Hi, we have a new customer, a supplier who sells drive packages to machine builders. The builders bolt the motors into their own packaging lines and machine tools. They want a flange-mounted AC servo motor, 3,000 a year: 14 Nm continuous and 42 Nm peak at 3,000 rpm, from drives on 400 V mains. It works in 40 °C air with coolant splash about, so IP65 with the plugs on, and there's no air flow to count on. The shaft end has to take 490 N sideways at its middle and 196 N endwise, with bearings good for 20,000 hours. The drive must know the rotor's angle at switch-on, and must be told if the winding overheats. That temperature input is low voltage, so keep it safely apart from the mains. Vertical axes have their own brakes.

It replaces motors in existing machines, so the connections are fixed. The flange has the hole circle and spigot diameter of IEC FF165: four 11 mm holes on a 165 circle and a 130 j6 spigot, 3 high. The shaft end is 24 k6 x 50 with an 8 x 7 x 40 key and an M8 thread in the end. The cables have M23 plugs, six-way for power and twelve-way for signals, and come from the shaft side. Behind the mounting face there is 300 mm. Neighbours sit at 160 mm pitch, and a guard runs 135 mm above the shaft's centre. One fitter has to lift it, so 18 kg at most.

We need to build it for about 350 euros. We're a motor shop that machines, winds and assembles. Our longest boring bar reaches 125 mm into a bore. We have one needle winder, with a 2.2 mm needle, and nobody to spare for lacing windings or joining wire ends by hand.

# The design

## What the numbers ask

- Shaft power: 14 Nm × 314 rad/s = 4.4 kW, with no fan. Every watt lost leaves through the skin and the flange.
- Side load: 490 N acts 25 mm ahead of the mounting face. With bearing centres at 32 and 207 mm, the front bearing carries 490 × 232 / 175 = 650 N, and about 20 N of rotor weight.
- Peak torque of 42 Nm passes through the shaft, the magnets, the core's fit in the housing and the flange.

## Fitting 14 Nm into 300 mm

| Choice | Taken | Rejected, and why |
|---|---|---|
| Rotor | Permanent magnets on the surface | Induction cage: self-cooled, it gives about half the force per area, so it needs about 260 mm of iron. The motor would be near 400 mm long |
| Winding | 12 coils, one to a tooth, 8 poles | Distributed coils: they span a pole (37 mm at mid-slot) and need inserting and lacing by hand |
| Cooling | Ribbed housing | Fan: only 29 mm of length is left for it, and it would draw in splash |
| Feedback | Resolver | Optical encoder: dearer, and it would sit beside a bearing at about 100 °C |
| Housing | Extruded section | Casting: 1° of draft over 205 mm costs 3.6 mm a side, and the ribs need a large die |

The core is 130 mm long with a 72 mm bore. The force on the rotor's surface is 14 / (2π × 0.036² × 0.13) = 13 kPa, and 40 kPa at peak, which is reasonable for magnets without a fan.

## Stator: room for the needle

Slots open 3 mm for the 2.2 mm needle, and a 3 mm lane stays free between the coils. Each coil has 108 turns of 0.71 mm wire. Two coil sides put 86 mm² of copper in a 261 mm² slot, a fill of 33%. That is low, and it is the price of machine winding.

I estimate 296 V between lines at 3,000 rpm. Then 4,400 / (√3 × 296) = 8.6 A cold, and about 9.6 A with hot magnets. With four coils in parallel, a wire carries 2.4 A, or 6 A/mm².

At 8 poles the iron sees 200 Hz. Sheet of 0.35 mm would lose less, but takes 371 sheets instead of 260. The price aim decides for 0.5 mm.

The 24 wire ends wrap round pins, which are soldered into one ring-shaped board with a copper layer for each phase and one for the star point. No coil ends are spliced wire to wire. How the pins are soldered without handwork is still to be settled.

## Holding the core in aluminium

The core is 0.22 mm larger than its 125 mm seat. With the housing at 110 °C and the core at 120 °C, expansion takes 0.11 and leaves 0.11. The 8 mm wall then presses with up to 0.11 / 125 × 70,000 × 8 / 62.5 = 8 MPa. Only 1 MPa over 94 mm of seat holds π × 125 × 94 × 0.1 × 0.0625 = 230 Nm against 42, so no key is needed. Cold, the hoop stress is about 0.22 / 125 × 70,000 = 123 MPa, below the 170 MPa or so at which 6063-T6 yields.

The bar reaches 125 mm. From the rear it passes 30 mm of register and then bores 94 mm of seat. The front 36 mm are bored from the other end and made 0.06 wider, so that the core meets no edge going in.

## Rotor

Two steel hubs, 60 mm across, carry 32 magnets. The taped rotor is 70.2 mm across, which leaves a 0.9 mm gap. At 3,000 rpm a 21 g magnet pulls outward with 0.021 × 0.0324 × 314² = 67 N, only 0.1 MPa on its glue; glue and glass tape hold it. Twelve slots and eight poles cog every 15°, so the two hubs stand 7.5° apart.

## Shaft, bearings and seal

At the keyway's inner end, past the M8 hole, a 20 mm circle of shaft is left. At 42 Nm it sees 27 MPa of shear, and 490 N at 20 mm adds 12 MPa of bending: 48 MPa together. Trebled for the keyway's notch, that is 144 MPa; C45 bears about 200 in fatigue.

The front 6206 is fixed, between a shoulder and a retainer. On the shaft loads alone its equivalent load is 0.56 × 670 + 2 × 196 = 767 N. The spring behind the rear bearing adds a push that I estimate at 60 N, and a rotor hanging shaft down adds 41 N. With both, the load is 0.56 × 650 + 2 × 297 = 958 N. With a rating of 19.5 kN the bearing lasts (19,500 / 958)³ × 10⁶ / 180,000 = 47,000 h. A 6006 has the same bore but a rating of 13.2 kN: it would last 28,000 h on the shaft loads alone, but only about 15,000 h with both pushes added. The 6206 is 7 mm larger outside and 3 mm wider, and costs the motor 5 mm of length. The rear 6203 carries only 490 × 57 / 175 = 160 N. It floats on a wave spring, since the housing grows about 0.2 mm more than the shaft when hot. An O-ring keeps its outer ring from creeping.

The seal runs on a 28 mm track, smaller than the 30 mm bearing seat, so the bearing passes over the track without touching it.

## Pieces and how they are made

| Piece | Material | Process, and what it asks |
|---|---|---|
| Front flange | A356 | Gravity die cast; suits 13 mm sections, drafted edge |
| Housing | 6063-T6 | Extruded, bored; one section end to end |
| Rear shield, cover | A380 | Pressure die cast; thin drafted walls |
| Shaft | C45 | Turned, seal track hardened, seats ground |
| Rotor hubs | 11SMnPb30 | Turned, broached, bore ground |
| Laminations | M400-50A | Stamped; 780,000 a year pay for a progressive die |
| End insulators, magnet cages | PPS-GF40 | Injection moulded; parted on a flat face |
| Slot liners | Aramid paper | Die cut, folded |
| Slot wedges | Pultruded GRP | Sawn |
| Winding board | FR4 | Etched, four layers |
| Balancing plates | Stainless 304 | Stamped |
| Resolver cleats | Spring steel 301 | Stamped |
| Bearing retainer | DC01 | Laser cut; no tool |
| Gaskets | Silicone sponge, FKM | Die cut |
| Rating and warning labels | PET | Die cut |

Bought: bearings, seal, magnets, wire, tape, resolver, connectors, thermistors, plugs, O-rings, keys and screws.

## Leads in the rear box

Both M23 connectors stand on top, 40 mm apart, and face the shaft end, so nothing adds to the width. Three 1.5 mm² leads run from a plug on the board to the power contacts, and an earth lead runs from the shield. Resolver and thermistors have keyed plugs of their own. A thermistor sits on one coil of each phase; its own insulation and a glass-silicone sleeve are the two barriers to the mains winding. Only the beads are sleeved in the model yet; the leads, which cross the coils, must be too. No lead moves in use.

## Assembly and service

1. Stack, insulate, wind and varnish the stator. Drop it from the rear into the housing at 170 °C, where it has about 0.2 mm of play.
2. Build, magnetise and balance the rotor. Press on the rear bearing and the flange with its bearing, then fit circlip and seal.
3. Screw on the rear shield. Lower the rotor in from the front on a guide mandrel, because the magnets pull sideways.
4. Fit resolver, connectors and plugs, set the resolver's angle, and close the cover.

Resolver and plugs are reached by taking off the cover. Changing the front bearing means drawing the rotor and pressing off the flange.

## Check against the brief

| Target | Verdict |
|---|---|
| 14 Nm continuous at 3,000 rpm, 40 °C, no air flow | To be tested beside running neighbours; I estimate 310 W of loss and 145 °C in the winding, near the wedges' 155 °C; hotter, it needs a longer core |
| 42 Nm peak | To be tested; about 29.9 A at 355 V. With the mains 10% low a drive may fall short of that: ask the buyer if the peak must hold there |
| 490 N and 196 N on the shaft | Met for strength: 144 MPa at the keyway against about 200; bearing life is judged in the next line |
| 20,000 h | Met for fatigue by calculation: 47,000 h at the worst, with the spring's push and the rotor hanging shaft down; grease life at about 100 °C to be worked out and tested |
| 300 mm behind the face | Met, 271 mm |
| 160 mm pitch | Met, 142 mm wide |
| 135 mm above the centre | Met, 121 mm at the connectors' lid screws |
| 18 kg | Met by estimate, 16 kg; to be weighed |
| IP65 | To be tested, plugs on |
| Flange, shaft end, plugs | Met: holes 11 on 165, spigot 130 × 3, shaft 24 × 50, key 8 × 7 × 40, M8, M23 |
| Angle at switch-on | Met: a resolver with one pole pair is absolute within a turn |
| Overheating signal | Met in layout: a 155 °C thermistor on a coil of each phase; lag at peak to be tested |
| Temperature signal apart from mains | Open: two barriers at the beads, but one along their leads until those are sleeved; voltage test to follow |
| 350 euros | Not costed, and open until the parts are quoted; served by the extrusion, 0.5 mm sheet, resolver, machine winding and the board |

The housing may reach 110 °C and burn a hand. A hot-surface warning is stuck on its top, and the motor's instructions, still to be written, must tell machine builders to guard it where people can reach it.

Weak spots: the power contacts are rated at 30 A, so peak torque leaves them no margin. That stays open: the buyer must say how long peaks last, and the contacts' maker what they bear for that time. The front 36 mm of the core's seat grip less than the rest, and aren't counted in its 230 Nm.

design.py (build123d, millimetres) builds the pieces and their assembly, and ends with product, the parts list, where each made piece names the folder of its shop programs. Its other words: bodies: what moves as one, the first standing still; joins: how the copies of a body hold; joints: a tree, each at 0 in the pose drawn; cables: drawn only; order: each copy with the way it comes from, and how far; show: about six seconds of the product at work; stands: false if it is held, hung or bolted down; mounted: what a wall, door or bench holds; in_place: wound, tied or threaded where it sits; carries: the load of its use; yearly: how many are made in a year; spec: the ratings, loads, sizes and flows of such a product; drives: what moves each axis; tools: tool points with their payload. Part 1 of 2:

FILE: design.py
"""Flange-mounted AC servo motor: 12 slots, 8 poles, resolver, 14 Nm at 3000 rpm.

Each piece has the motor's axis as its z, pointing to the rear, and y upward.
Stations (names that end in _AT) are measured from the mounting face.
"""
from math import cos, degrees, radians, sin, sqrt, tan

from build123d import *


# ---- Front flange
SIDE, FLANGE_CORNER, FLANGE_T = 142, 14, 12
FLANGE_DRAFT = 2  # on the cast edge
MOUNT_PCD, MOUNT_D, SPIGOT_D, SPIGOT_H = 165, 11, 130, 3  # hole circle and j6 spigot of IEC 60072 FF165
DISH_D, DISH_FLOOR_D, DISH_AT = 81, 76, 3
WELL_D, WELL_AT = 60, 11
TIE_U, TIE_V, TIE_D, TIE_CLEAR, TIE_L = 60.5, 41, 6, 6.6, 20  # eight M6 screws into the housing
TIE_BORE_D, TIE_BORE_DEPTH = 13, 7
LEAD = 0.5  # chamfer on bores, spigots and shaft steps
FLANGE_BACK_AT, FRONT_HUB_D, FRONT_HUB_ROOT_D = 10, 80, 84
REGISTER_D, REGISTER_IN_D, REGISTER_L, REGISTER_PLAY = 131, 118, 8, 0.07
CORD, GLAND_DEPTH, GLAND_W, GLAND_FROM = 2, 1.55, 2.65, 2.5  # O-ring 127 x 2, squeezed 22%
GLAND_D = REGISTER_D - 2 * GLAND_DEPTH

# ---- Bearings and seal
SEAL_D, SEAL_W, SEAL_AT, SEAL_TIGHT = 45, 7, 13, 0.09  # DIN 3760 B, 28 x 45 x 7; its case is sold 0.15 over size
SEAL_STOP_D, SEAL_STOP_W = 42, 2  # the shoulder that the seal is pressed against
FRONT_BEARING, FRONT_RING_D, FRONT_BEARING_AT = (30, 62, 16), 40.3, 24  # 6206, fixed
REAR_BEARING, REAR_RING_D, REAR_BEARING_AT = (17, 40, 12), 24.4, 201  # 6203, floating
RETAINER_D, RETAINER_T, RETAINER_NIP, LAND_D = 81, 2, 0.2, 55  # even the narrowest outer ring stands proud of the hub, and is clamped outside LAND_D
RETAINER_PCD, RETAINER_SCREWS, RETAINER_CLEAR, RETAINER_HOLE = 72, 4, 4.5, (10, 12.5)  # M4: depth tapped and drilled
SHAFT_CLIP_D, SHAFT_CLIP_T, SHAFT_CLIP_W = 28.6, 1.5, 1.6  # DIN 471 30 x 1.5; the groove's spare width lies under the ring
WAVE_D, WAVE_IN_D, WAVE_T, WAVE_ROOM, WAVE_PRESS = 39, 33, 0.5, 2.5, 0.15
FRONT_BEARING_END = FRONT_BEARING_AT + FRONT_BEARING[2]
REAR_BEARING_END = REAR_BEARING_AT + REAR_BEARING[2]
FRONT_HUB_END, SHAFT_CLIP_AT = FRONT_BEARING_END - RETAINER_NIP, FRONT_BEARING_AT - SHAFT_CLIP_T

# ---- Housing
HOUSING_L, BAND_U, BAND_HALF = 205, 70.5, 19
RIB_U, RIB_FIRST, RIB_PITCH, RIB_TIP, RIB_ROOT = 70, 25, 6.2, 2.2, 3
GROOVE_FLOORS = (67.8, 66, 65.2, 66.5)  # from the band outward; the last leaves 3 of wall beside the screws
HORN_U, HORN_V, HORN_R, HORN_FOOT_V = 69.2, 54, 1.1, 44.6
CHANNEL_R, FLUTES, FLUTE_STEP, FLUTE_SPAN, FLUTE_DEPTH = 11, 9, 15, 9, 0.45
RELIEF_D, RELIEF_L, RELIEF_CONE = 157, 33, 14  # room for the mounting bolts' heads
RAW_BORE_D, COUNTERBORE_L, STOP_D, STOP_L = 122, 9, 124, 0.7  # the core stops on a conical shoulder
SEAT_L, SEAT_EASE = 94, 0.06  # beyond SEAT_L the core's seat is a little wider, so that the core meets no edge on its way in
TIE_THREAD, TIE_DRILL = 18, 22
HOUSING_END = FLANGE_T + HOUSING_L

# ---- Stator, all of it
SLOTS, STATOR_D, STATOR_BORE, SHEET_T, SHEETS, STACK_AT = 12, 125, 72, 0.5, 260, 57
SHRINK = 0.22  # the core is this much larger than the housing's bore; 0.11 is left with the housing at 110 C and the core at 120 C
INDEX_D = 4  # notch behind one tooth, by which the sheets are stacked and the core is clocked in the housing
TOOTH_W, SLOT_OPENING, SLOT_SHOULDER, SLOT_BOTTOM, SLOT_R = 10, 3, 37.8, 55.6, 0.6
LINER_T, LINER_CUFF, LINER_GAP, LINER_PLAY = 0.3, 4, 3.4, 0.1  # cuffs, and lips under the wedge, give 4 of creepage from wire to iron
WEDGE_T, WEDGE_W, WEDGE_OVER, SEPARATOR_T, SEPARATOR_H = 1, 8.8, 10, 1, 17
INSULATOR_D, INSULATOR_IN_D, INSULATOR_T, INSULATOR_H, SADDLE_H = 121, 73, 1.8, 17, 5.5
FENCE_T, FENCE_H, GUARD_FROM, GUARD_T, GUARD_W, GUARD_H = 1.8, 13, 37.6, 1.5, 9.8, 11
POSTS, POST_AT_R, POST_D, POST_HOLE, POST_HOLE_DEPTH, POST_CORE, MOULD_DRAFT = 4, 57.6, 5.4, 1.9, 6.5, 9, 1
COIL_FROM, COIL_TO, COIL_BEND, WIRE_D, TURNS = 39.3, 53.7, 1, 0.71, 108  # wire 0.79 over its enamel: 117 turns go in, even if laid square
NEEDLE_LANE = SLOT_OPENING  # left free between two coils, for a winding needle of 2.2
TERMINALS = ((56.3, 8.5), (56.3, -8.5))  # pins for the start and the finish of a coil, on its tooth
TERMINAL_D, TERMINAL_L, TERMINAL_DEPTH, TERMINAL_TIGHT, TERMINAL_BOSS_D, WRAPS = 1.2, 11, 4, 0.08, 3.6, 3
BOARD_D, BOARD_IN_D, BOARD_T, BOARD_SCREW_HOLE, TERMINAL_HOLE, HEADER_HOLE, NOTCH_W = 121, 62, 1.6, 2.6, 1.6, 1.8, 6
PTC_SIZE, PTC_AT_R, PTC_TEETH, SLEEVE_T, SLEEVE_L = (3, 1.8, 9), 46, (5, 6, 7), 0.5, 14  # three teeth in a row are one of each phase
STACK_L = SHEETS * SHEET_T
STACK_END, LINER_L, WEDGE_L = STACK_AT + STACK_L, STACK_L + 2 * LINER_CUFF, STACK_L + 2 * WEDGE_OVER
BOARD_AT = STACK_END + INSULATOR_H
BOARD_TOP = BOARD_AT + BOARD_T
HALF_SLOT = 180 / SLOTS
TOOTH_ANGLES = [HALF_SLOT * (2 * k + 1) for k in range(SLOTS)]
SLOT_ANGLES = [HALF_SLOT * 2 * k for k in range(SLOTS)]
POST_ANGLES = [45 + 360 / POSTS * k for k in range(POSTS)]

# ---- Keyed plugs in the rear box, all of it; a socket is (across its latch, along it, high)
POWER_SOCKET, SENSOR_SOCKET, RESOLVER_SOCKET = (13.6, 13.6, 14.8), (7, 9, 14.8), (8, 11, 9)
SOCKET_WALL, SOCKET_DEPTH, SOCKET_PLAY, GRIP_H, CATCH, LATCH_T, LATCH_W = 1, 7, 0.1, 9, 0.6, 1, 4
SOCKET_AT_R, POWER_ANGLE, SENSOR_ANGLE, POWER_WINDOW, SENSOR_WINDOW = 44, 0, 120, 24, 18  # both stand on the board, in windows of the shield
RESOLVER_ANGLE, RESOLVER_SOCKET_AT, RESOLVER_PAD_R = 180, 18, 24.5
HEADER_PITCH, HEADER_PIN_D, HEADER_PIN_L = 5.7, 1.5, 3.5
HEADER_PINS = [(i * HEADER_PITCH / 2, j * HEADER_PITCH / 2) for i, j in ((1, 1), (-1, 1), (-1, -1))]  # U, V and W; the fourth way is empty

# ---- Rotor, all of it
POLES, HUB_D, HUBS, STAGGER = 8, 60, 2, 7.5
MAGNET_W, MAGNET_T, MAGNET_EDGE, MAGNET_CROWN, MAGNET_ROWS, MAGNET_GAP = 21, 4.8, 1.9, 12, 4, 0.2
BANDAGE_T, CHANNELS, LIGHT_D, LIGHT_PCD = 0.3, 6, 8, 44
CORE_SEAT_D, HUB_TIGHT = 30, 0.03  # seat and bore are both ground
ROTOR_KEY_L, HUB_KEYWAY_W, HUB_KEYWAY_DEPTH = 125, 8.05, 3.3  # DIN 6885 A 8 x 7 clocks the hubs
CAGE_D, CAGE_T, CAGE_PLAY, FINGER_D, FINGER_L = 67, 1.6, 0.05, 65, 6
CAGE_KEY_W, CAGE_KEY_H, CAGE_ANGLE = 3, 1.2, 180 + STAGGER / 2  # from the keyway; the hubs stand back to back, which doubles the offset
PLATE_D, PLATE_T, PLATE_BORE = 68, 3, 30.3
PLATE_SCREW_R, PLATE_SCREW_ANGLES, PLATE_CLEAR, PLATE_HOLE = 24, (60, 180, 300), 4.5, (6.5, 8)  # M4: depth tapped and drilled
HUB_L = STACK_L / HUBS
MAGNET_L = (HUB_L - CAGE_T) / 2 - MAGNET_GAP
CROWN_R = HUB_D / 2 + MAGNET_T

# ---- Shaft
END_D, END_L, END_CHAMFER = 24, 50, 1  # IEC 60072 shaft end, k6
SHOULDER_D, TRACK_D, TRACK_LEAD = 26.4, 28, 3  # a square shoulder, then a 15 degree lead-in to the seal's track
TRACK_END, TRACK_STEP = 19.5, 0.8  # the bearing passes clear over the track
KEY_ANGLE = 90
KEY_W, KEY_H, KEY_L, KEY_FROM_END, KEYWAY_DEPTH, KEY_TIGHT = 8, 7, 40, 5, 4, 0.02  # DIN 6885 A, tight in a P9 keyway
END_THREAD, END_THREAD_L, END_DRILL_L, END_SINK_D = 8, 19, 25, 9.6  # DIN 332 D M8
ABUTMENT_D, COLLAR_D, COLLAR_AT, NECK_D, NECK_AT, BODY_D = 36, 38, 49, 22, 193, 16
TAIL_D, TAIL_AT, THREAD_AT, SHAFT_END, TAIL_PITCH, CENTRE_D = 12, 227, 249, 266, 1, 4
UNDERCUT_W, UNDERCUT_D = 2, 10.4
BEARING_TIGHT = 0.01  # k5 seats

# ---- Rear shield and cover; z = 0 is the face on the housing
SHIELD_L, SHIELD_CORNER, SHIELD_DRAFT = 50, 17, 0.7
COVER_T, COVER_EDGE = 4, 3  # the cover is the casting's rounded rear edge
WALL, FLOOR, CORE_DRAFT, BOSS_DRAFT, ROOT = 4.5, 4, 1.4, 3, 0.8
REAR_HUB_D, REAR_HUB_L, HUB_THROAT_D = 49, 18, 30
REAR_REGISTER_IN_D = 122.6
SEAT_RING_D, SEAT_FLOOR, SEAT_ROOM_D = 58.5, 10, 47
CLEAT_AT_R, CLEAT_ANGLES, BOSS_D = 38, (30, 150, 270), 7
CLEAT_L, CLEAT_W, CLEAT_T, CLEAT_NOSE, CLEAT_R, CLEAT_HOLE = 18, 9, 0.8, 14, 2, 3.4  # leaf springs
CLEAT_THREAD, COVER_HOLE, EARTH_HOLE, PLUG_HOLE = (8.5, 10), (10, 13), (8, 10), (6, 7)  # depth tapped and drilled
REAR_TIE_U, REAR_TIE_V, REAR_TIE_L, SEAL_WASHER_T = 58.5, 41, 16, 1
CREEP_CORD, CREEP_GROOVE_D, CREEP_GROOVE_W, CREEP_AT = 1.5, 42.4, 2, 207  # O-ring 39 x 1.5 keeps the floating ring from creeping
COVER_SCREW_U, COVER_BOSS_D, POST_RIB = 54.5, 8, 2.2
COVER_CLEAR, COVER_SINK = 4.5, 9  # for ISO 10642 M4
COVER_FOOT_D, COVER_GLAND_D, COVER_GLAND_DEPTH = 8.6, 6.6, 0.78  # feet on the posts, each with an O-ring 4 x 1 round its screw
EARTH_AT, EARTH_ANGLE, EARTH_TOP, LUG_T, LOCK_WASHER_T = (46, 25), 40, 12, 0.8, 0.5
SPONGE_T, SPONGE_ROOM = 2, 1.35  # the cover's gasket is soft, so that it doesn't bow the cover
COVER_RIM, COVER_LIP, COVER_LIP_L, COVER_LIP_H = 1.1, 2, 60, 3
PAD_HALF, PAD_L, PAD_TOP = 37, 36, 71.2
PAD_RIB_W, PAD_RIB_DEPTH = 6, 9  # ribs inside the wall keep the connectors' screw holes blind
PORT_D, PORT_BORE, PORT_DEPTH, REAR_SEAT_D, RESOLVER_SEAT_D = 20, 18, 10, 40.02, 52.44
REAR_REGISTER_TIP_R = REAR_REGISTER_IN_D / 2 + REGISTER_L * tan(radians(CORE_DRAFT))
SPRING_FLOOR = REAR_BEARING_END + WAVE_ROOM - HOUSING_END
SHIELD_END = HOUSING_END + SHIELD_L
SHIELD_TOP_SIDE = SIDE - 2 * SHIELD_L * tan(radians(SHIELD_DRAFT))
SHIELD_TOP_CORNER = SHIELD_CORNER - (SIDE - SHIELD_TOP_SIDE) / 2

# ---- Resolver, size 21
RESOLVER_D, RESOLVER_BODY_D, RESOLVER_BORE, RESOLVER_L, RESOLVER_ROTOR_D = 52.4, 47, 33.6, 24, 33
RESOLVER_FLANGE_T, RESOLVER_SLEEVE_D, RESOLVER_SLEEVE_L = 6, 17, 23
CLEAT_NIP = 0.2  # its flange stands this far above the bosses, so that each cleat presses on it with 60 N
SEAT_TOP = SEAT_FLOOR + RESOLVER_FLANGE_T - CLEAT_NIP

# ---- Connectors: angled, rotatable M23 receptacles, with the M23 x 1 nose and the 28 mm flange with holes on a 22.6 square
PLUG_X, PLUG_Z, PLUG_BASE, PLUG_BASE_H, PLUG_FOOT, PLUG_HOLES = 20, 18.5, 28, 13, 3, 22.6
PLUG_AXIS_H, PLUG_BODY_D, PLUG_NECK_D, PLUG_BACK, PLUG_BACK_R = 32.5, 28, 27, 19.5, 11
PLUG_RIDGE_W, PLUG_RIDGE_H, PLUG_BEAD_ANGLE, PLUG_LID_SCREW = 10, 16, 38, 14
PLUG_COLLAR_D, PLUG_COLLAR, NOSE_D, NOSE_BORE, NOSE_END = 29.5, (-27, -22), 23, 20.2, -46
NOSE_RING_D, NOSE_RING_AT, PLUG_BORE, INSERT_FACE, INSERT_L, PIN_L = 21.5, -29, 19, -35, 12, 6
PLUG_GASKET_D, PLUG_GASKET_BORE, PLUG_SWIVEL_D, PLUG_SWIVEL_FROM = 25, 22, 22, 4
GASKET_T, GASKET_ROOM, GASKET_RECESS_D = 1, 0.8, 26.6  # the recess under the base leaves the gasket room to bulge
PLUG_SCREW = PLUG_HOLES / 2
POWER_PINS = [(0, 0), *[(5.7 * cos(radians(a)), 5.7 * sin(radians(a))) for a in range(18, 360, 72)]]
SIGNAL_PINS = [(r * cos(radians(a)), r * sin(radians(a))) for r, step in ((2.3, 120), (6, 40)) for a in range(90, 450, step)]
LABEL_SIZE, LABEL_R, LABEL_AT = (70, 32, 0.2), 2, 120
WARNING_SIZE, WARNING_AT = (32, 32, 0.2), 80  # hot surface; on the top band, ahead of the plugs

ON_FLOOR = (Align.CENTER, Align.CENTER, Align.MIN)
HANGING = (Align.CENTER, Align.CENTER, Align.MAX)


def polar(r, angle):
    return r * cos(radians(angle)), r * sin(radians(angle))


def turned(point, angle):
    a = radians(angle)
    return point[0] * cos(a) - point[1] * sin(a), point[0] * sin(a) + point[1] * cos(a)


def section(points):
    """A half section through the axis, from (r, z) points."""
    with BuildSketch(Plane.XZ) as sketch:
        Polygon(*points, align=None)
    return sketch.sketch


def ring(inner_d, outer_d, z0, z1):
    return section([(inner_d / 2, z0), (outer_d / 2, z0), (outer_d / 2, z1), (inner_d / 2, z1)])


MOUNT_SPOTS = [polar(MOUNT_PCD / 2, 45 + 90 * k) for k in range(4)]
TIE_SPOTS = [turned((TIE_U, side * TIE_V), 90 * k) for k in range(4) for side in (-1, 1)]
REAR_TIE_SPOTS = [(i * REAR_TIE_U, j * REAR_TIE_V) for i in (-1, 1) for j in (-1, 1)]
COVER_SPOTS = [(i * COVER_SCREW_U, j * COVER_SCREW_U) for i in (-1, 1) for j in (-1, 1)]
CLEAT_SPOTS = [polar(CLEAT_AT_R, a) for a in CLEAT_ANGLES]
PLUG_SCREW_SPOTS = [(i * PLUG_SCREW, j * PLUG_SCREW) for i in (-1, 1) for j in (-1, 1)]
PAD_SCREW_SPOTS = [(side * PLUG_X + x, y) for side in (-1, 1) for x, y in PLUG_SCREW_SPOTS]
RETAINER_SPOTS = [polar(RETAINER_PCD / 2, 45 + 360 / RETAINER_SCREWS * k) for k in range(RETAINER_SCREWS)]
POWER_SPOT, SENSOR_SPOT = polar(SOCKET_AT_R, POWER_ANGLE), polar(SOCKET_AT_R, SENSOR_ANGLE)
HEADER_SPOTS = [turned((SOCKET_AT_R + x, y), POWER_ANGLE) for x, y in HEADER_PINS]
TERMINAL_SPOTS = [turned(spot, a) for a in TOOTH_ANGLES for spot in TERMINALS]
PLATE_SPOTS = [polar(PLATE_SCREW_R, a) for a in PLATE_SCREW_ANGLES]
LIGHT_SPOTS = [polar(LIGHT_PCD / 2, 360 / CHANNELS * (k + 0.5)) for k in range(CHANNELS)]
KEYWAYS = [(END_D / 2 - KEYWAY_DEPTH, KEY_FROM_END + KEY_L / 2 - END_L, KEY_L), (CORE_SEAT_D / 2 - KEYWAY_DEPTH, STACK_AT + HUB_L, ROTOR_KEY_L)]  # floor, middle, length
CAGES = [(STACK_AT + HUB_L * (1 + side / 2), KEY_ANGLE + side * CAGE_ANGLE) for side in (-1, 1)]  # station of the middle, and angle
MAGNET_PLACES = [(z + row, angle + 360 / POLES * (k + 0.5)) for z, angle in CAGES for row in (-CAGE_T / 2 - MAGNET_L, CAGE_T / 2) for k in range(POLES)]


# ---------------------------------------------------------------- frame

def flange_bore():
    """The stepped bore from the spigot's face to the hub's end."""
    seat, stop_at = FRONT_BEARING[1] / 2, SEAL_AT + SEAL_W
    return [(DISH_D / 2, -SPIGOT_H), (DISH_FLOOR_D / 2, DISH_AT), (WELL_D / 2, DISH_AT), (WELL_D / 2, WELL_AT),
            (SEAL_D / 2 + LEAD, WELL_AT), (SEAL_D / 2, WELL_AT + LEAD), (SEAL_D / 2, stop_at), (SEAL_STOP_D / 2, stop_at),
            (SEAL_STOP_D / 2, stop_at + SEAL_STOP_W), (LAND_D / 2, stop_at + SEAL_STOP_W), (LAND_D / 2, FRONT_BEARING_AT), (seat, FRONT_BEARING_AT),
            (seat, FRONT_HUB_END - LEAD), (seat + LEAD, FRONT_HUB_END)]


def flange_back():
    """The cast hollow between hub and register."""
    top = FLANGE_T + REGISTER_L
    return [(FRONT_HUB_D / 2, FRONT_HUB_END), (FRONT_HUB_ROOT_D / 2, FLANGE_BACK_AT + 2), (FRONT_HUB_ROOT_D / 2 + 2, FLANGE_BACK_AT),
            (REGISTER_IN_D / 2 - 2.5, FLANGE_BACK_AT), (REGISTER_IN_D / 2 - 0.5, FLANGE_BACK_AT + 2), (REGISTER_IN_D / 2, top)]


def make_front_flange():
    register, top, screw_hole = (REGISTER_D - REGISTER_PLAY) / 2, FLANGE_T + REGISTER_L, tapped(4, 0.7, *RETAINER_HOLE)
    with BuildPart() as flange:
        with BuildSketch():
            RectangleRounded(SIDE, SIDE, FLANGE_CORNER)
        extrude(amount=FLANGE_T, taper=FLANGE_DRAFT)
        Cylinder(register - 1, FLANGE_T, align=ON_FLOOR, mode=Mode.SUBTRACT)
        revolve(section([*flange_bore(), *flange_back(), (register - LEAD, top), (register, top - LEAD), (register, FLANGE_T),
                         (SPIGOT_D / 2, FLANGE_T), (SPIGOT_D / 2, LEAD - SPIGOT_H), (SPIGOT_D / 2 - LEAD, -SPIGOT_H)]), Axis.Z)
        revolve(ring(GLAND_D, REGISTER_D, FLANGE_T + GLAND_FROM, FLANGE_T + GLAND_FROM + GLAND_W), Axis.Z, mode=Mode.SUBTRACT)
        with Locations(*[(x, y, FRONT_HUB_END) for x, y in RETAINER_SPOTS]):
            add(screw_hole, mode=Mode.SUBTRACT)
        with Locations(*MOUNT_SPOTS):
            Cylinder(MOUNT_D / 2, FLANGE_T, align=ON_FLOOR, mode=Mode.SUBTRACT)
        with Locations(*TIE_SPOTS):
            Cylinder(TIE_CLEAR / 2, FLANGE_T, align=ON_FLOOR, mode=Mode.SUBTRACT)
            Cylinder(TIE_BORE_D / 2, TIE_BORE_DEPTH, align=ON_FLOOR, mode=Mode.SUBTRACT)
    return flange.part


def make_bearing_retainer():
    """Clamps the front bearing's outer ring against the flange's shoulder."""
    with BuildPart() as retainer:
        with BuildSketch():
            Circle(RETAINER_D / 2)
            Circle(LAND_D / 2, mode=Mode.SUBTRACT)
            with Locations(*RETAINER_SPOTS):
                Circle(RETAINER_CLEAR / 2, mode=Mode.SUBTRACT)
        extrude(amount=RETAINER_T)
    return retainer.part


def housing_octant():
    """The profile from a band's edge to the diagonal: (x, y) corners, and (mid, end) for arcs."""
    path = [(BAND_U, BAND_HALF), (GROOVE_FLOORS[0], BAND_HALF + 0.8)]
    for k in range(3):
        v, tip = RIB_FIRST + k * RIB_PITCH, RIB_TIP / 2
        path += [(GROOVE_FLOORS[k], v - RIB_ROOT / 2), (RIB_U - tip, v - tip), ((RIB_U, v), (RIB_U - tip, v + tip)), (GROOVE_FLOORS[k + 1], v + RIB_ROOT / 2)]
    path.append((GROOVE_FLOORS[3], HORN_FOOT_V))
    (cx, cy), flank = MOUNT_SPOTS[0], -32
    on = lambda x, y, r, a: (x + polar(r, a)[0], y + polar(r, a)[1])
    path += [on(HORN_U, HORN_V, HORN_R, flank), (on(HORN_U, HORN_V, HORN_R, flank + 82), on(HORN_U, HORN_V, HORN_R, flank + 164))]
    a = 225 + FLUTE_STEP * (FLUTES // 2) + 22
    path.append(on(cx, cy, CHANNEL_R, a))
    for k in range(FLUTES // 2, -1, -1):
        middle = 225 + k * FLUTE_STEP
        edge, end = middle + FLUTE_SPAN / 2, middle - FLUTE_SPAN / 2
        path.append((on(cx, cy, CHANNEL_R, (a + edge) / 2), on(cx, cy, CHANNEL_R, edge)))
        if k:
            path.append((on(cx, cy, CHANNEL_R + FLUTE_DEPTH, middle), on(cx, cy, CHANNEL_R, end)))
        a = end
    return path, on(cx, cy, CHANNEL_R + FLUTE_DEPTH, 225)


def housing_profile():
    """The extruded section: a band, six ribs and two horns on each side."""
    path, corner = housing_octant()
    with BuildLine() as octant:
        here = path[0]
        for step in path[1:]:
            if isinstance(step[0], tuple):
                ThreePointArc(here, *step)
                here = step[1]
            else:
                Line(here, step)
                here = step
    with BuildLine() as quarter:
        Line((BAND_U, -BAND_HALF), path[0])
        add(octant.line)
        ThreePointArc(here, corner, here[::-1])
        mirror(octant.line, about=Plane(origin=(0, 0, 0), z_dir=(1, -1, 0)))
    with BuildSketch() as profile:
        make_face([edge.rotate(Axis.Z, 90 * k) for k in range(4) for edge in quarter.edges()])
        Circle(RAW_BORE_D / 2, mode=Mode.SUBTRACT)
    return profile.sketch


def tapped(d, pitch, thread, drill):
    """A blind tapped hole from z = 0 down: thread at its major diameter, tap drill, point."""
    core = (d - pitch) / 2
    with BuildPart() as hole:
        revolve(section([(0, 0), (d / 2, 0), (d / 2, -thread), (core, -thread), (core, -drill), (0, -drill - core * tan(radians(20)))]), Axis.Z)
    return hole.part


def make_housing():
    seat_from, seat_to, register, raw = STACK_AT - FLANGE_T, STACK_END - FLANGE_T, REGISTER_D / 2, RAW_BORE_D / 2
    profile, tie_hole, eased = housing_profile(), tapped(TIE_D, 1, TIE_THREAD, TIE_DRILL), (STATOR_D + SEAT_EASE) / 2
    with BuildPart() as housing:
        extrude(profile, amount=HOUSING_L, dir=(0, 0, 1))
        relief = RELIEF_D / 2
        revolve(section([(relief, 0), (relief + RELIEF_CONE, 0), (relief + RELIEF_CONE, RELIEF_L + RELIEF_CONE), (relief, RELIEF_L)]), Axis.Z, mode=Mode.SUBTRACT)
        revolve(section([(raw - 1, 0), (register + LEAD, 0), (register, 3 * LEAD), (register, COUNTERBORE_L), (STOP_D / 2, COUNTERBORE_L), (STOP_D / 2, seat_from - STOP_L),
                         (eased, seat_from), (eased, seat_to - SEAT_L), (STATOR_D / 2, seat_to - SEAT_L),
                         (STATOR_D / 2, seat_to - 3 * LEAD), (STATOR_D / 2 + LEAD, seat_to), (register, seat_to),
                         (register, HOUSING_L - 3 * LEAD), (register + LEAD, HOUSING_L), (raw - 1, HOUSING_L)]), Axis.Z, mode=Mode.SUBTRACT)
        with Locations(*[Location((x, y, 0), (180, 0, 0)) for x, y in TIE_SPOTS], *[(x, y, HOUSING_L) for x, y in REAR_TIE_SPOTS]):
            add(tie_hole, mode=Mode.SUBTRACT)
    return housing.part


def drafted(d, z0, z1):
    """Half section of a cast boss that is d across at z1 and widens to an eased root at z0."""
    foot, way = d / 2 + abs(z1 - z0) * tan(radians(BOSS_DRAFT)), 1 if z1 > z0 else -1
    return section([(0, z0), (foot + ROOT, z0), (foot, z0 + way * ROOT), (d / 2, z1), (0, z1)])


def boss(d, z0, z1):
    with BuildPart() as post:
        revolve(drafted(d, z0, z1), Axis.Z)
    return post.part


def shield_mouth():
    """The opening at the shield's rear face; each post for a cover screw hangs on its corner by a rib."""
    side = SHIELD_TOP_SIDE - 2 * WALL
    with BuildSketch() as mouth:
        RectangleRounded(side, side, SHIELD_TOP_CORNER - WALL)
        plain = mouth.vertices()
        with PolarLocations(COVER_SCREW_U * sqrt(2), 4, 45):
            Circle(COVER_BOSS_D / 2, mode=Mode.SUBTRACT)
            Rectangle(SHIELD_CORNER, POST_RIB, align=(Align.MIN, Align.CENTER), mode=Mode.SUBTRACT)
        fillet(mouth.vertices().filter_by(lambda v: all(v.distance_to(old) > 0.01 for old in plain) and abs(v.X) + abs(v.Y) > 2 * COVER_SCREW_U), 2.2)
    return mouth.sketch


def shield_casting():
    """The rear shield before its seats and holes."""
    register, mouth, rib_end = (REGISTER_D - REGISTER_PLAY) / 2, shield_mouth(), PLUG_Z + PLUG_SCREW + PAD_RIB_W / 2 + 0.5
    bosses = [(CLEAT_SPOTS, boss(BOSS_D, FLOOR, SEAT_TOP)), ([EARTH_AT], boss(BOSS_D + 1, FLOOR, EARTH_TOP))]
    with BuildPart() as casting:
        with BuildSketch():
            RectangleRounded(SIDE, SIDE, SHIELD_CORNER)
        extrude(amount=SHIELD_L, taper=SHIELD_DRAFT)
        with Locations((0, PAD_TOP - 1, 0)):  # flat seat for the connectors
            Box(2 * PAD_HALF, 2, PAD_L, align=ON_FLOOR)
        extrude(Plane.XY.offset(SHIELD_L) * mouth, amount=SHIELD_L - FLOOR, dir=(0, 0, -1), taper=CORE_DRAFT, mode=Mode.SUBTRACT)
        fillet(casting.faces().filter_by(Plane.XY).filter_by_position(Axis.Z, FLOOR - 0.1, FLOOR + 0.1).edges(), ROOT)
        with BuildSketch(Plane.XY.offset(rib_end)):
            with Locations(*[(x, PAD_TOP - PAD_RIB_DEPTH) for x, y in PAD_SCREW_SPOTS if y > 0]):
                RectangleRounded(PAD_RIB_W, PAD_RIB_W, 1.5, align=(Align.CENTER, Align.MIN))
        extrude(amount=rib_end - FLOOR / 2, dir=(0, 0, -1), taper=-CORE_DRAFT)
        wall = casting.faces().filter_by_position(Axis.Y, PAD_TOP - PAD_RIB_DEPTH, SHIELD_TOP_SIDE / 2 - 1).sort_by(SortBy.AREA)[-1]
        fillet(wall.edges().filter_by_position(Axis.X, -PAD_HALF, PAD_HALF).filter_by_position(Axis.Z, FLOOR + 2, rib_end + 1), ROOT)
        revolve(section([(REAR_REGISTER_IN_D / 2 - ROOT, 0), (register, 0), (register, -REGISTER_L), (REAR_REGISTER_TIP_R, -REGISTER_L), (REAR_REGISTER_IN_D / 2, -ROOT)]), Axis.Z)
        revolve(drafted(REAR_HUB_D, 0, -REAR_HUB_L), Axis.Z)
        revolve(drafted(SEAT_RING_D, FLOOR, SEAT_TOP), Axis.Z)
        for spots, post in bosses:
            with Locations(*spots):
                add(post)
        room = SEAT_ROOM_D / 2
        revolve(section([(0, FLOOR), (room - 0.7 - ROOT, FLOOR), (room - 0.7, FLOOR + ROOT), (room, SEAT_TOP), (0, SEAT_TOP)]), Axis.Z, mode=Mode.SUBTRACT)
        for spot, window in ((POWER_SPOT, POWER_WINDOW), (SENSOR_SPOT, SENSOR_WINDOW)):
            with Locations(spot):
                Cone(window / 2, window / 2 + 0.4, FLOOR, align=ON_FLOOR, mode=Mode.SUBTRACT)
    return casting.part


def make_rear_shield():
    register, seat, floor_at = (REGISTER_D - REGISTER_PLAY) / 2, REAR_SEAT_D / 2, SPRING_FLOOR
    casting, m3, m4 = shield_casting(), tapped(3, 0.5, *CLEAT_THREAD), tapped(4, 0.7, *COVER_HOLE)
    earth_hole, plug_hole = tapped(4, 0.7, *EARTH_HOLE), tapped(3, 0.5, *PLUG_HOLE)
    top = Plane(origin=(0, PAD_TOP, PLUG_Z), x_dir=(1, 0, 0), z_dir=(0, 1, 0))
    with BuildPart() as shield:
        add(casting)
        revolve(section([(0, -REAR_HUB_L), (seat + LEAD, -REAR_HUB_L), (seat, LEAD - REAR_HUB_L), (seat, floor_at), (HUB_THROAT_D / 2, floor_at),
                         (HUB_THROAT_D / 2, FLOOR + 1), (0, FLOOR + 1)]), Axis.Z, mode=Mode.SUBTRACT)
        pocket = RESOLVER_SEAT_D / 2
        revolve(section([(0, SEAT_FLOOR), (pocket, SEAT_FLOOR), (pocket, SEAT_TOP - LEAD), (pocket + LEAD, SEAT_TOP), (0, SEAT_TOP)]), Axis.Z, mode=Mode.SUBTRACT)
        revolve(ring(REAR_BEARING[1], CREEP_GROOVE_D, CREEP_AT - HOUSING_END - CREEP_GROOVE_W / 2, CREEP_AT - HOUSING_END + CREEP_GROOVE_W / 2), Axis.Z, mode=Mode.SUBTRACT)
        revolve(ring(GLAND_D, REGISTER_D, -GLAND_FROM - GLAND_W, -GLAND_FROM), Axis.Z, mode=Mode.SUBTRACT)
        revolve(section([(register - LEAD, -REGISTER_L), (register, -REGISTER_L), (register, LEAD - REGISTER_L)]), Axis.Z, mode=Mode.SUBTRACT)
        with Locations(*REAR_TIE_SPOTS):
            Cylinder(TIE_CLEAR / 2, FLOOR, align=ON_FLOOR, mode=Mode.SUBTRACT)
        with Locations(*[(x, y, SEAT_TOP) for x, y in CLEAT_SPOTS]):
            add(m3, mode=Mode.SUBTRACT)
        with Locations(*[(x, y, SHIELD_L) for x, y in COVER_SPOTS]):
            add(m4, mode=Mode.SUBTRACT)
        with Locations((*EARTH_AT, EARTH_TOP)):
            add(earth_hole, mode=Mode.SUBTRACT)
        with BuildSketch(top):
            with Locations((-PLUG_X, 0), (PLUG_X, 0)):
                Circle(PORT_D / 2)
        extrude(amount=-PORT_DEPTH, mode=Mode.SUBTRACT)
        with Locations(top):
            with Locations(*PAD_SCREW_SPOTS):
                add(plug_hole, mode=Mode.SUBTRACT)
    return shield.part


def make_rear_cover():
    with BuildPart() as cover:
        with BuildSketch():
            RectangleRounded(SHIELD_TOP_SIDE, SHIELD_TOP_SIDE, SHIELD_TOP_CORNER)
        extrude(amount=COVER_T, taper=3)
        fillet(cover.edges().group_by(Axis.Z)[-1], COVER_EDGE)
        with BuildSketch():
            inner = SHIELD_TOP_SIDE - 2 * COVER_RIM
            RectangleRounded(inner, inner, SHIELD_TOP_CORNER - COVER_RIM)
        extrude(amount=SPONGE_ROOM, taper=5, mode=Mode.SUBTRACT)
        with BuildSketch(Plane.XY.offset(SPONGE_ROOM)):  # lips that centre it in the shield
            with PolarLocations(SHIELD_TOP_SIDE / 2 - WALL - 0.4 - COVER_LIP / 2, 4):
                SlotOverall(COVER_LIP_L, COVER_LIP, rotation=90)
        extrude(amount=-COVER_LIP_H, taper=5)
        with Locations(*COVER_SPOTS):
            Cone(COVER_FOOT_D / 2, COVER_FOOT_D / 2 + 0.2, SPONGE_ROOM, align=ON_FLOOR)
            Cylinder(COVER_GLAND_D / 2, COVER_GLAND_DEPTH, align=ON_FLOOR, mode=Mode.SUBTRACT)
        floor = cover.faces().filter_by(Plane.XY).filter_by_position(Axis.Z, SPONGE_ROOM - 0.1, SPONGE_ROOM + 0.1)[0]
        fillet([edge for wire in floor.inner_wires() for edge in wire.edges()], 0.5)
        with Locations(*[(x, y, COVER_T) for x, y in COVER_SPOTS]):
            CounterSinkHole(COVER_CLEAR / 2, COVER_SINK / 2, counter_sink_angle=90)
    return cover.part


def cover_gasket_outline():
    with BuildSketch() as outline:
        for inset, mode in ((COVER_RIM + 0.2, Mode.ADD), (WALL + 0.1, Mode.SUBTRACT)):
            RectangleRounded(SHIELD_TOP_SIDE - 2 * inset, SHIELD_TOP_SIDE - 2 * inset, SHIELD_TOP_CORNER - inset, mode=mode)
    return outline.sketch


def make_cover_gasket():
    outline = cover_gasket_outline()
    with BuildPart() as gasket:
        extrude(outline, amount=SPONGE_T)
    return gasket.part


def make_connector_gasket():
    with BuildPart() as gasket:
        with BuildSketch():
            Circle(PLUG_GASKET_D / 2)
            Circle(PLUG_GASKET_BORE / 2, mode=Mode.SUBTRACT)
        extrude(amount=GASKET_T)
    return gasket.part


def make_label(size):
    with BuildPart() as label:
        with BuildSketch():
            RectangleRounded(*size[:2], LABEL_R)
        extrude(amount=size[2])
    return label.part


def make_cleat():
    with BuildPart() as cleat:
        with BuildSketch():
            with Locations((CLEAT_L / 2 - CLEAT_NOSE, 0)):
                RectangleRounded(CLEAT_L, CLEAT_W, CLEAT_R)
            Circle(CLEAT_HOLE / 2, mode=Mode.SUBTRACT)
        extrude(amount=CLEAT_T)
    return cleat.part


# ---------------------------------------------------------------- stator

def on_tooth(x, y):
    """A point of the tooth below a slot, in that slot's frame."""
    return turned((x, y), -HALF_SLOT)


def flank_at(u, offset=0.0):
    """Where the tooth's flank, moved into the slot by offset, crosses u."""
    y = TOOTH_W / 2 + offset
    return on_tooth((u - y * sin(radians(HALF_SLOT))) / cos(radians(HALF_SLOT)), y)


def slot_outline():
    """One slot about +x, with its opening into the bore."""
    half = [(STATOR_BORE / 2 - 1, -SLOT_OPENING / 2), (SLOT_SHOULDER, -SLOT_OPENING / 2), flank_at(SLOT_SHOULDER), flank_at(SLOT_BOTTOM)]
    with BuildSketch() as slot:
        Polygon(*half, *[(u, -v) for u, v in half[::-1]], align=None)
        fillet(slot.vertices().group_by(Axis.X)[-1], SLOT_R)
    return slot.sketch


def lamination_blank():
    with BuildSketch() as blank:
        Circle((STATOR_D + SHRINK) / 2)
        with Locations(polar(STATOR_D / 2, POST_ANGLES[0])):
            Circle(INDEX_D / 2, mode=Mode.SUBTRACT)
    return blank.sketch


def make_stator_lamination():
    blank, slot = lamination_blank(), slot_outline()
    with BuildPart() as lamination:
        with BuildSketch():
            add(blank)
            Circle(STATOR_BORE / 2, mode=Mode.SUBTRACT)
            with PolarLocations(0, SLOTS):
                add(slot, mode=Mode.SUBTRACT)
        extrude(amount=SHEET_T)
    return lamination.part


def liner_path(offset):
    half = [(SLOT_SHOULDER + offset, -LINER_GAP / 2), flank_at(SLOT_SHOULDER + offset, offset), flank_at(SLOT_BOTTOM - offset, offset)]
    return [*half, *[(u, -v) for u, v in half[::-1]]]


def make_slot_liner():
    with BuildPart() as liner:
        with BuildSketch(Plane.XY.offset(-LINER_CUFF)):
            with BuildLine():
                FilletPolyline(*liner_path(0), radius=SLOT_R)
                FilletPolyline(*liner_path(LINER_T), radius=SLOT_R - LINER_T)
                Line(liner_path(0)[0], liner_path(LINER_T)[0])
                Line(liner_path(0)[-1], liner_path(LINER_T)[-1])
            make_face()
        extrude(amount=LINER_L, dir=(0, 0, 1))
    return liner.part


def wedge_section():
    with BuildSketch() as tee:
        RectangleRounded(WEDGE_T, WEDGE_W, 0.3, align=(Align.MIN, Align.CENTER))
        RectangleRounded(SEPARATOR_H, SEPARATOR_T, 0.3, align=(Align.MIN, Align.CENTER))
    return tee.sketch


def make_slot_wedge():
    """A T section: its foot shuts the slot, and its web is the phase separator between the slot's two coils and their end turns."""
    tee = wedge_section()
    with BuildPart() as wedge:
        extrude(tee, amount=WEDGE_L)
    return wedge.part


def saddle():
    """Carries the wire over a tooth's end, above the liners' cuffs."""
    with BuildPart() as bridge:
        with BuildSketch(Plane.YZ.offset(GUARD_FROM + GUARD_T / 2)) as end:
            with Locations((0, INSULATOR_T)):
                Trapezoid(GUARD_W - 0.2, SADDLE_H - INSULATOR_T, 90 - MOULD_DRAFT, align=(Align.CENTER, Align.MIN))
            fillet(end.vertices().group_by(Axis.Y)[-1], COIL_BEND)
        extrude(amount=POST_AT_R + 0.3 - GUARD_FROM - GUARD_T / 2)
    return bridge.part


def make_end_insulator():
    slot, bridge = slot_outline(), saddle()
    with BuildPart() as insulator:
        with BuildSketch():
            Circle(INSULATOR_D / 2)
            Circle(INSULATOR_IN_D / 2, mode=Mode.SUBTRACT)
        extrude(amount=INSULATOR_T)
        base = Plane.XY.offset(INSULATOR_T)
        with BuildSketch(base):  # fence behind the coils
            RegularPolygon(SLOT_BOTTOM + FENCE_T + 0.1, SLOTS, major_radius=False, rotation=HALF_SLOT)
            RegularPolygon(SLOT_BOTTOM + 0.1, SLOTS, major_radius=False, rotation=HALF_SLOT, mode=Mode.SUBTRACT)
        extrude(amount=FENCE_H - INSULATOR_T, taper=MOULD_DRAFT)
        with BuildSketch(base):  # guards on the tooth tips
            with PolarLocations(GUARD_FROM + GUARD_T / 2, SLOTS, HALF_SLOT):
                Rectangle(GUARD_T, GUARD_W)
        extrude(amount=GUARD_H - INSULATOR_T, taper=MOULD_DRAFT)
        with PolarLocations(0, SLOTS, HALF_SLOT):
            add(bridge)
        with BuildSketch(base):  # posts that carry the board
            with Locations(*[polar(POST_AT_R, a) for a in POST_ANGLES]):
                Circle(POST_D / 2)
        extrude(amount=INSULATOR_H - INSULATOR_T, taper=MOULD_DRAFT)
        with BuildSketch(base):  # bosses for the terminal pins; they overhang the slots, and stop the liners lengthwise
            with Locations(*TERMINAL_SPOTS):
                Circle(TERMINAL_BOSS_D / 2)
        extrude(amount=FENCE_H - INSULATOR_T, taper=MOULD_DRAFT)
        with BuildSketch():
            with PolarLocations(0, SLOTS):
                add(slot)
        extrude(amount=LINER_CUFF + LINER_PLAY, mode=Mode.SUBTRACT)
        with Locations(*[(x, y, FENCE_H) for x, y in TERMINAL_SPOTS]):
            Cylinder((TERMINAL_D - TERMINAL_TIGHT) / 2, TERMINAL_DEPTH, align=HANGING, mode=Mode.SUBTRACT)
        with Locations(*[(*polar(POST_AT_R, a), INSULATOR_H) for a in POST_ANGLES]):
            Cylinder(POST_HOLE / 2, POST_HOLE_DEPTH, align=HANGING, mode=Mode.SUBTRACT)
        with Locations(*[polar(POST_AT_R, a) for a in POST_ANGLES]):  # posts and saddles are cored from below
            Cone(1.4, 1.2, POST_CORE, align=ON_FLOOR, mode=Mode.SUBTRACT)
        with BuildSketch():
            with PolarLocations((COIL_FROM + COIL_TO) / 2 + 0.5, SLOTS, HALF_SLOT):
                RectangleRounded(COIL_TO - COIL_FROM + 1, TOOTH_W - 2 * INSULATOR_T, 1)
        extrude(amount=SADDLE_H - INSULATOR_T, taper=2 * MOULD_DRAFT, mode=Mode.SUBTRACT)
    return insulator.part


def make_terminal_pin():
    r = TERMINAL_D / 2
    with BuildPart() as pin:
        revolve(section([(0, 0), (r - 0.2, 0), (r, 0.4), (r, TERMINAL_L - 1), (0.15, TERMINAL_L), (0, TERMINAL_L)]), Axis.Z)
    return pin.part


def coil_build(x):
    """Thickness of the wire layers at x along the tooth."""
    return x * tan(radians(HALF_SLOT)) - NEEDLE_LANE / 2 / cos(radians(HALF_SLOT)) - TOOTH_W / 2 - LINER_T


def make_coil():
    """The wire round one tooth, with both its ends; the turns are drawn as their envelope"""
    width, length = TOOTH_W + 2 * LINER_T, STACK_L + 2 * SADDLE_H
    with BuildPart() as coil:
        for x in (COIL_FROM, COIL_TO):
            with BuildSketch(Plane(origin=(x, 0, STACK_L / 2), x_dir=(0, 1, 0), z_dir=(1, 0, 0))):
                RectangleRounded(width + 2 * coil_build(x), length + 2 * coil_build(x), COIL_BEND + coil_build(x))
        loft(ruled=True)
        with BuildSketch(Plane(origin=(COIL_FROM, 0, STACK_L / 2), x_dir=(0, 1, 0), z_dir=(1, 0, 0))):
            RectangleRounded(width, length, COIL_BEND)
        extrude(amount=COIL_TO - COIL_FROM, mode=Mode.SUBTRACT)
        with BuildSketch():  # the first turns lie against the slot wedges
            wedge = [turned((SLOT_SHOULDER + LINER_T + WEDGE_T, -v), HALF_SLOT) for v in (WEDGE_W / 2, NEEDLE_LANE / 2)]
            Polygon(*wedge[::-1], (COIL_FROM, wedge[0][1]), (COIL_FROM, width / 2 + coil_build(COIL_FROM)), align=None)
            mirror(about=Plane.XZ)
        extrude(amount=STACK_L, dir=(0, 0, 1))
        for x, y in TERMINALS:  # each end is led out and wrapped round its pin
            start, pin = Vector(COIL_TO - 3, y / 2, STACK_L + FENCE_H - 2), Vector(x, y, STACK_L + FENCE_H)
            run = pin + Vector(0, 0, 2 * WIRE_D) - start
            with BuildSketch(Plane(origin=start, z_dir=run)):
                Circle(WIRE_D / 2)
            extrude(amount=run.length)
            with Locations(pin):
                Cylinder(TERMINAL_D / 2 + WIRE_D, WRAPS * WIRE_D, align=ON_FLOOR)
                Cylinder(TERMINAL_D / 2 + 0.02, WRAPS * WIRE_D, align=ON_FLOOR, mode=Mode.SUBTRACT)
    return coil.part


def make_winding_board():
    with BuildPart() as board:
        with BuildSketch():
            Circle(BOARD_D / 2)
            Circle(BOARD_IN_D / 2, mode=Mode.SUBTRACT)
            with Locations(*[polar(POST_AT_R, a) for a in POST_ANGLES]):
                Circle(BOARD_SCREW_HOLE / 2, mode=Mode.SUBTRACT)
            with Locations(*TERMINAL_SPOTS):
                Circle(TERMINAL_HOLE / 2, mode=Mode.SUBTRACT)
            with Locations(*HEADER_SPOTS):
                Circle(HEADER_HOLE / 2, mode=Mode.SUBTRACT)
            with Locations(polar(SOCKET_AT_R / 2, SENSOR_ANGLE)):  # open notch for the thermistors' socket
                SlotCenterToCenter(SOCKET_AT_R, NOTCH_W, rotation=SENSOR_ANGLE, mode=Mode.SUBTRACT)
        extrude(amount=BOARD_T)
    return board.part


def make_thermistor():
    width, height, length = PTC_SIZE
    with BuildPart() as thermistor:
        with BuildSketch(Plane.XZ):
            with Locations((0, SLEEVE_T + height / 2)):
                RectangleRounded(width, height, 0.6)
        extrude(amount=length / 2, both=True)
    return thermistor.part


def make_sensor_sleeve():
    """The second insulation between a thermistor and the winding."""
    width, height, _ = PTC_SIZE
    with BuildPart() as sleeve:
        with BuildSketch(Plane.XZ):
            with Locations((0, SLEEVE_T + height / 2)):
                RectangleRounded(width + 2 * SLEEVE_T, height + 2 * SLEEVE_T, 1)
                RectangleRounded(width, height, 0.5, mode=Mode.SUBTRACT)
        extrude(amount=SLEEVE_L / 2, both=True)
    return sleeve.part


# ---------------------------------------------------------------- rotor

def shaft_outline():
    """(r, z) from the drive end to the tail, without grooves."""
    front, rear, c = (FRONT_BEARING[0] + BEARING_TIGHT) / 2, (REAR_BEARING[0] + BEARING_TIGHT) / 2, LEAD
    core, tail, collar_end = CORE_SEAT_D / 2, TAIL_D / 2, STACK_AT - PLATE_T
    return [(END_D / 2 - END_CHAMFER, -END_L), (END_D / 2, END_CHAMFER - END_L), (END_D / 2, 0), (SHOULDER_D / 2, 0),
            (TRACK_D / 2, TRACK_LEAD), (TRACK_D / 2, TRACK_END), (front, TRACK_END + TRACK_STEP),
            (front, FRONT_BEARING_END), (ABUTMENT_D / 2, FRONT_BEARING_END), (ABUTMENT_D / 2, COLLAR_AT), (COLLAR_D / 2 - c, COLLAR_AT),
            (COLLAR_D / 2, COLLAR_AT + c), (COLLAR_D / 2, collar_end), (core, collar_end), (core, NECK_AT - 3 * c), (core - c, NECK_AT),
            (NECK_D / 2, NECK_AT), (NECK_D / 2, REAR_BEARING_AT), (rear, REAR_BEARING_AT), (rear, REAR_BEARING_END + 0.5),
            (BODY_D / 2, REAR_BEARING_END + 2), (BODY_D / 2, TAIL_AT), (tail, TAIL_AT), (tail, SHAFT_END - 1), (tail - 1, SHAFT_END)]


def make_shaft():
    end_hole = tapped(END_THREAD, 1.2, END_THREAD_L, END_DRILL_L)
    with BuildPart() as shaft:
        revolve(section([(0, END_SINK_D / 2 / tan(radians(30)) - END_L), (END_SINK_D / 2, -END_L), *shaft_outline(), (CENTRE_D / 2, SHAFT_END),
                         (0, SHAFT_END - CENTRE_D / 2 / tan(radians(30)))]), Axis.Z)
        revolve(ring(SHAFT_CLIP_D, ABUTMENT_D, SHAFT_CLIP_AT, SHAFT_CLIP_AT + SHAFT_CLIP_W), Axis.Z, mode=Mode.SUBTRACT)
        revolve(ring(UNDERCUT_D, BODY_D, THREAD_AT - UNDERCUT_W, THREAD_AT), Axis.Z, mode=Mode.SUBTRACT)
        with Locations(Location((0, 0, -END_L), (180, 0, 0))):
            add(end_hole, mode=Mode.SUBTRACT)
        for floor, middle, length in KEYWAYS:
            with BuildSketch(Plane(origin=(0, floor, middle), x_dir=(0, 0, 1), z_dir=(0, 1, 0))):
                SlotOverall(length, KEY_W)
            extrude(amount=KEY_H, mode=Mode.SUBTRACT)
    return shaft.part


def make_rotor_hub():
    screw_hole = tapped(4, 0.7, *PLATE_HOLE)
    with BuildPart() as hub:
        revolve(ring(CORE_SEAT_D - HUB_TIGHT, HUB_D, 0, HUB_L), Axis.Z)
        chamfer(hub.edges().filter_by(GeomType.CIRCLE), LEAD)
        with Locations(*LIGHT_SPOTS):  # channels that cut the inertia
            Cylinder(LIGHT_D / 2, HUB_L, align=ON_FLOOR, mode=Mode.SUBTRACT)
        with Locations(*[(x, y, HUB_L) for x, y in PLATE_SPOTS]):
            add(screw_hole, mode=Mode.SUBTRACT)
        Box(CORE_SEAT_D / 2 + HUB_KEYWAY_DEPTH, HUB_KEYWAY_W, HUB_L, align=(Align.MIN, Align.CENTER, Align.MIN), mode=Mode.SUBTRACT)
        with BuildSketch(Plane(origin=(*polar(HUB_D / 2 - CAGE_KEY_H, CAGE_ANGLE), HUB_L), x_dir=(0, 0, 1), z_dir=(*polar(1, CAGE_ANGLE), 0))):
            SlotCenterToCenter(HUB_L + CAGE_T, CAGE_KEY_W)  # the cage's key slides down this groove, and stops at its end
        extrude(amount=CAGE_KEY_H, mode=Mode.SUBTRACT)
    return hub.part

def make_magnet_cage():
    """A ring between two rows of magnets: each magnet butts on it, between two fingers."""
    bore = HUB_D / 2 + CAGE_PLAY
    with BuildPart() as cage:
        with BuildSketch():
            Circle(CAGE_D / 2)
            Circle(bore, mode=Mode.SUBTRACT)
            with Locations((HUB_D / 2, 0)):
                Rectangle(2 * CAGE_KEY_H - 0.4, CAGE_KEY_W - 2 * CAGE_PLAY)
        extrude(amount=CAGE_T)
        for z, way in ((0, -1), (CAGE_T, 1)):
            with BuildSketch(Plane.XY.offset(z)):
                Circle(FINGER_D / 2)
                Circle(bore, mode=Mode.SUBTRACT)
                with PolarLocations(HUB_D / 2, POLES, 180 / POLES):
                    Rectangle(2 * MAGNET_T, MAGNET_W + 2 * CAGE_PLAY, mode=Mode.SUBTRACT)
            extrude(amount=FINGER_L, dir=(0, 0, way), taper=MOULD_DRAFT / 2)
    return cage.part


def make_balancing_plate():
    with BuildPart() as plate:
        with BuildSketch():
            Circle(PLATE_D / 2)
            Circle(PLATE_BORE / 2, mode=Mode.SUBTRACT)
            with Locations(*PLATE_SPOTS):
                Circle(PLATE_CLEAR / 2, mode=Mode.SUBTRACT)
            with Locations(*LIGHT_SPOTS):
                Circle(LIGHT_D / 2, mode=Mode.SUBTRACT)
        extrude(amount=PLATE_T)
    return plate.part


def make_magnet():
    """An arc segment with thin edges, against cogging."""
    crown, half = MAGNET_CROWN / 2, MAGNET_W / 2
    shoulder, foot = sqrt(CROWN_R ** 2 - crown ** 2), sqrt((HUB_D / 2) ** 2 - half ** 2)
    with BuildPart() as magnet:
        with BuildSketch():
            with BuildLine():
                for side in (-1, 1):
                    Polyline((shoulder, side * crown), (foot + MAGNET_EDGE, side * half), (foot, side * half))
                ThreePointArc((shoulder, -crown), (CROWN_R, 0), (shoulder, crown))
                ThreePointArc((foot, -half), (HUB_D / 2, 0), (foot, half))
            make_face()
        extrude(amount=MAGNET_L, dir=(0, 0, 1))
    return magnet.part


def make_tube(inner_d, outer_d, length):
    with BuildPart() as tube:
        revolve(ring(inner_d, outer_d, 0, length), Axis.Z)
    return tube.part


def make_key(length):
    with BuildPart() as key:
        with BuildSketch():
            SlotOverall(length, KEY_W + KEY_TIGHT)
        extrude(amount=KEY_H)
        chamfer(key.edges().filter_by(Plane.XY), 0.3)
    return key.part


# ---------------------------------------------------------------- bought parts

def make_outer_ring(bearing, inner_ring_d):
    with BuildPart() as outer:
        revolve(ring(inner_ring_d + 0.4, bearing[1], 0, bearing[2]), Axis.Z)
        chamfer(outer.edges().filter_by(GeomType.CIRCLE).group_by(SortBy.RADIUS)[-1], 0.3)
    return outer.part


def make_circlip(groove_d, width, thickness):
    """An open ring with two lugs; its back is widest opposite the gap."""
    r = groove_d / 2
    with BuildPart() as clip:
        with BuildSketch():
            with Locations((0, -width / 5)):
                Circle(r + width * 0.8)
            with Locations(*[polar(r + width * 0.68, 90 + side * degrees(1.15 * width / r)) for side in (-1, 1)]):
                Circle(width * 0.65)
                Circle(1, mode=Mode.SUBTRACT)
            Circle(r, mode=Mode.SUBTRACT)
            with Locations((0, r)):
                Rectangle(width * 1.1, 4 * width, mode=Mode.SUBTRACT)
        extrude(amount=thickness)
    return clip.part


def make_wave_spring():
    """Three waves, drawn a little into the bearing and the floor that it presses apart."""
    rise, steps = WAVE_ROOM + 2 * WAVE_PRESS - WAVE_T, 36
    with BuildPart() as spring:
        for half in range(2):
            for k in range(steps // 2 + 1):
                angle = 360 / steps * k + 180 * half
                z = WAVE_ROOM / 2 + rise / 2 * cos(radians(3 * angle))
                with BuildSketch(Plane(origin=(*polar((WAVE_D + WAVE_IN_D) / 4, angle), z), x_dir=(*polar(1, angle), 0), z_dir=(*polar(1, angle - 90), 0))):
                    Rectangle((WAVE_D - WAVE_IN_D) / 2, WAVE_T)
            loft(ruled=True)
    return spring.part


def make_seal_case():
    r, bore = (SEAL_D + SEAL_TIGHT) / 2, TRACK_D / 2 + 2
    with BuildPart() as case:
        revolve(section([(bore, 0), (17.3, 0), (17.5, 0.5), (18.2, 0.5), (18.4, 0), (r - 0.6, 0), (r, 0.6), (r, SEAL_W), (r - 1, SEAL_W), (r - 1, 1.2), (bore, 1.2)]), Axis.Z)
    return case.part


def make_seal_lip():
    r = TRACK_D / 2
    with BuildPart() as lip:
        revolve(section([(r + 0.4, 0.4), (r + 2, 0.2), (r + 2, 1.2), (r + 5, 1.2), (r + 5, 2), (r + 2.7, 2.4), (r + 2.7, 6), (r + 1, 6),
                         (r - 0.15, 4.8), (r - 0.15, 4.4), (r + 1.2, 2.6)]), Axis.Z)
    return lip.part


def make_o_ring(bore, cord):
    with BuildPart() as o_ring:
        Torus((bore + cord) / 2, cord / 2)
    return o_ring.part


def keyed_outline(size, inset):
    """A plug's section; one corner is cut, so that it goes in one way only."""
    with BuildSketch() as outline:
        Rectangle(size[0] - 2 * inset, size[1] - 2 * inset)
        chamfer(outline.vertices().sort_by(Axis((0, 0, 0), (1, 1, 0)))[0], 1.5)
    return outline.sketch


def make_socket(size):
    """Stands on z = 0, with a ramped catch on +x; its contacts aren't drawn"""
    (across, along, high), mouth = size, keyed_outline(size, SOCKET_WALL)
    with BuildPart() as socket:
        with BuildSketch():
            RectangleRounded(across, along, 0.8)
        extrude(amount=high)
        with BuildSketch(Plane.XZ):
            Polygon((across / 2, high - 3), (across / 2 + CATCH, high - 3), (across / 2 + CATCH, high - 2.4), (across / 2, high - 0.8), align=None)
        extrude(amount=LATCH_W / 2, both=True)
        extrude(Plane.XY.offset(high) * mouth, amount=SOCKET_DEPTH, dir=(0, 0, -1), mode=Mode.SUBTRACT)
    return socket.part


def make_plug(size):
    """z = 0 is its socket's rim; it passes through a connector's port."""
    (across, along, _), nose = size, keyed_outline(size, SOCKET_WALL + SOCKET_PLAY)
    hook, arm = across / 2 + SOCKET_PLAY, across / 2 + CATCH + SOCKET_PLAY
    with BuildPart() as plug_body:
        extrude(nose, amount=SOCKET_DEPTH - 0.3, dir=(0, 0, -1))
        chamfer(plug_body.edges().group_by(Axis.Z)[0], 0.4)
        with BuildSketch():
            RectangleRounded(across - SOCKET_WALL, along - SOCKET_WALL, 1.2)
        extrude(amount=GRIP_H)
        with BuildSketch(Plane.XZ):  # latch
            Polygon((0, GRIP_H), (0, GRIP_H - 1.5), (arm, GRIP_H - 1.5), (arm, -3.1), (hook, -3.1), (hook, -3.7), (arm, -5), (arm + LATCH_T, -5),
                    (arm + LATCH_T, GRIP_H), align=None)
        extrude(amount=LATCH_W / 2, both=True)
    return plug_body.part


def make_power_header():
    socket = make_socket(POWER_SOCKET)
    with BuildPart() as header:
        add(socket)
        with Locations(*HEADER_PINS):
            Cylinder(HEADER_PIN_D / 2, HEADER_PIN_L, align=HANGING)
    return header.part


def make_sensor_socket():
    """Its waist slides into the board's notch."""
    socket, waist = make_socket(SENSOR_SOCKET), BOARD_T + SOCKET_PLAY
    with BuildPart() as panel_socket:
        add(socket)
        Cylinder(NOTCH_W / 2 - SOCKET_PLAY, waist, align=HANGING)
        with BuildSketch(Plane.XY.offset(-waist)):
            RectangleRounded(*SENSOR_SOCKET[:2], 0.8)
        extrude(amount=-SOCKET_WALL)
    return panel_socket.part


def make_port_bush():
    r, bore = PORT_D / 2, PORT_BORE / 2
    with BuildPart() as bush:
        revolve(section([(bore, 0.6), (r + 0.8, 0.6), (r + 0.8, 0), (r, 0), (r, 1 - PORT_DEPTH), (r - 0.4, -PORT_DEPTH), (bore, -PORT_DEPTH)]), Axis.Z)
    return bush.part
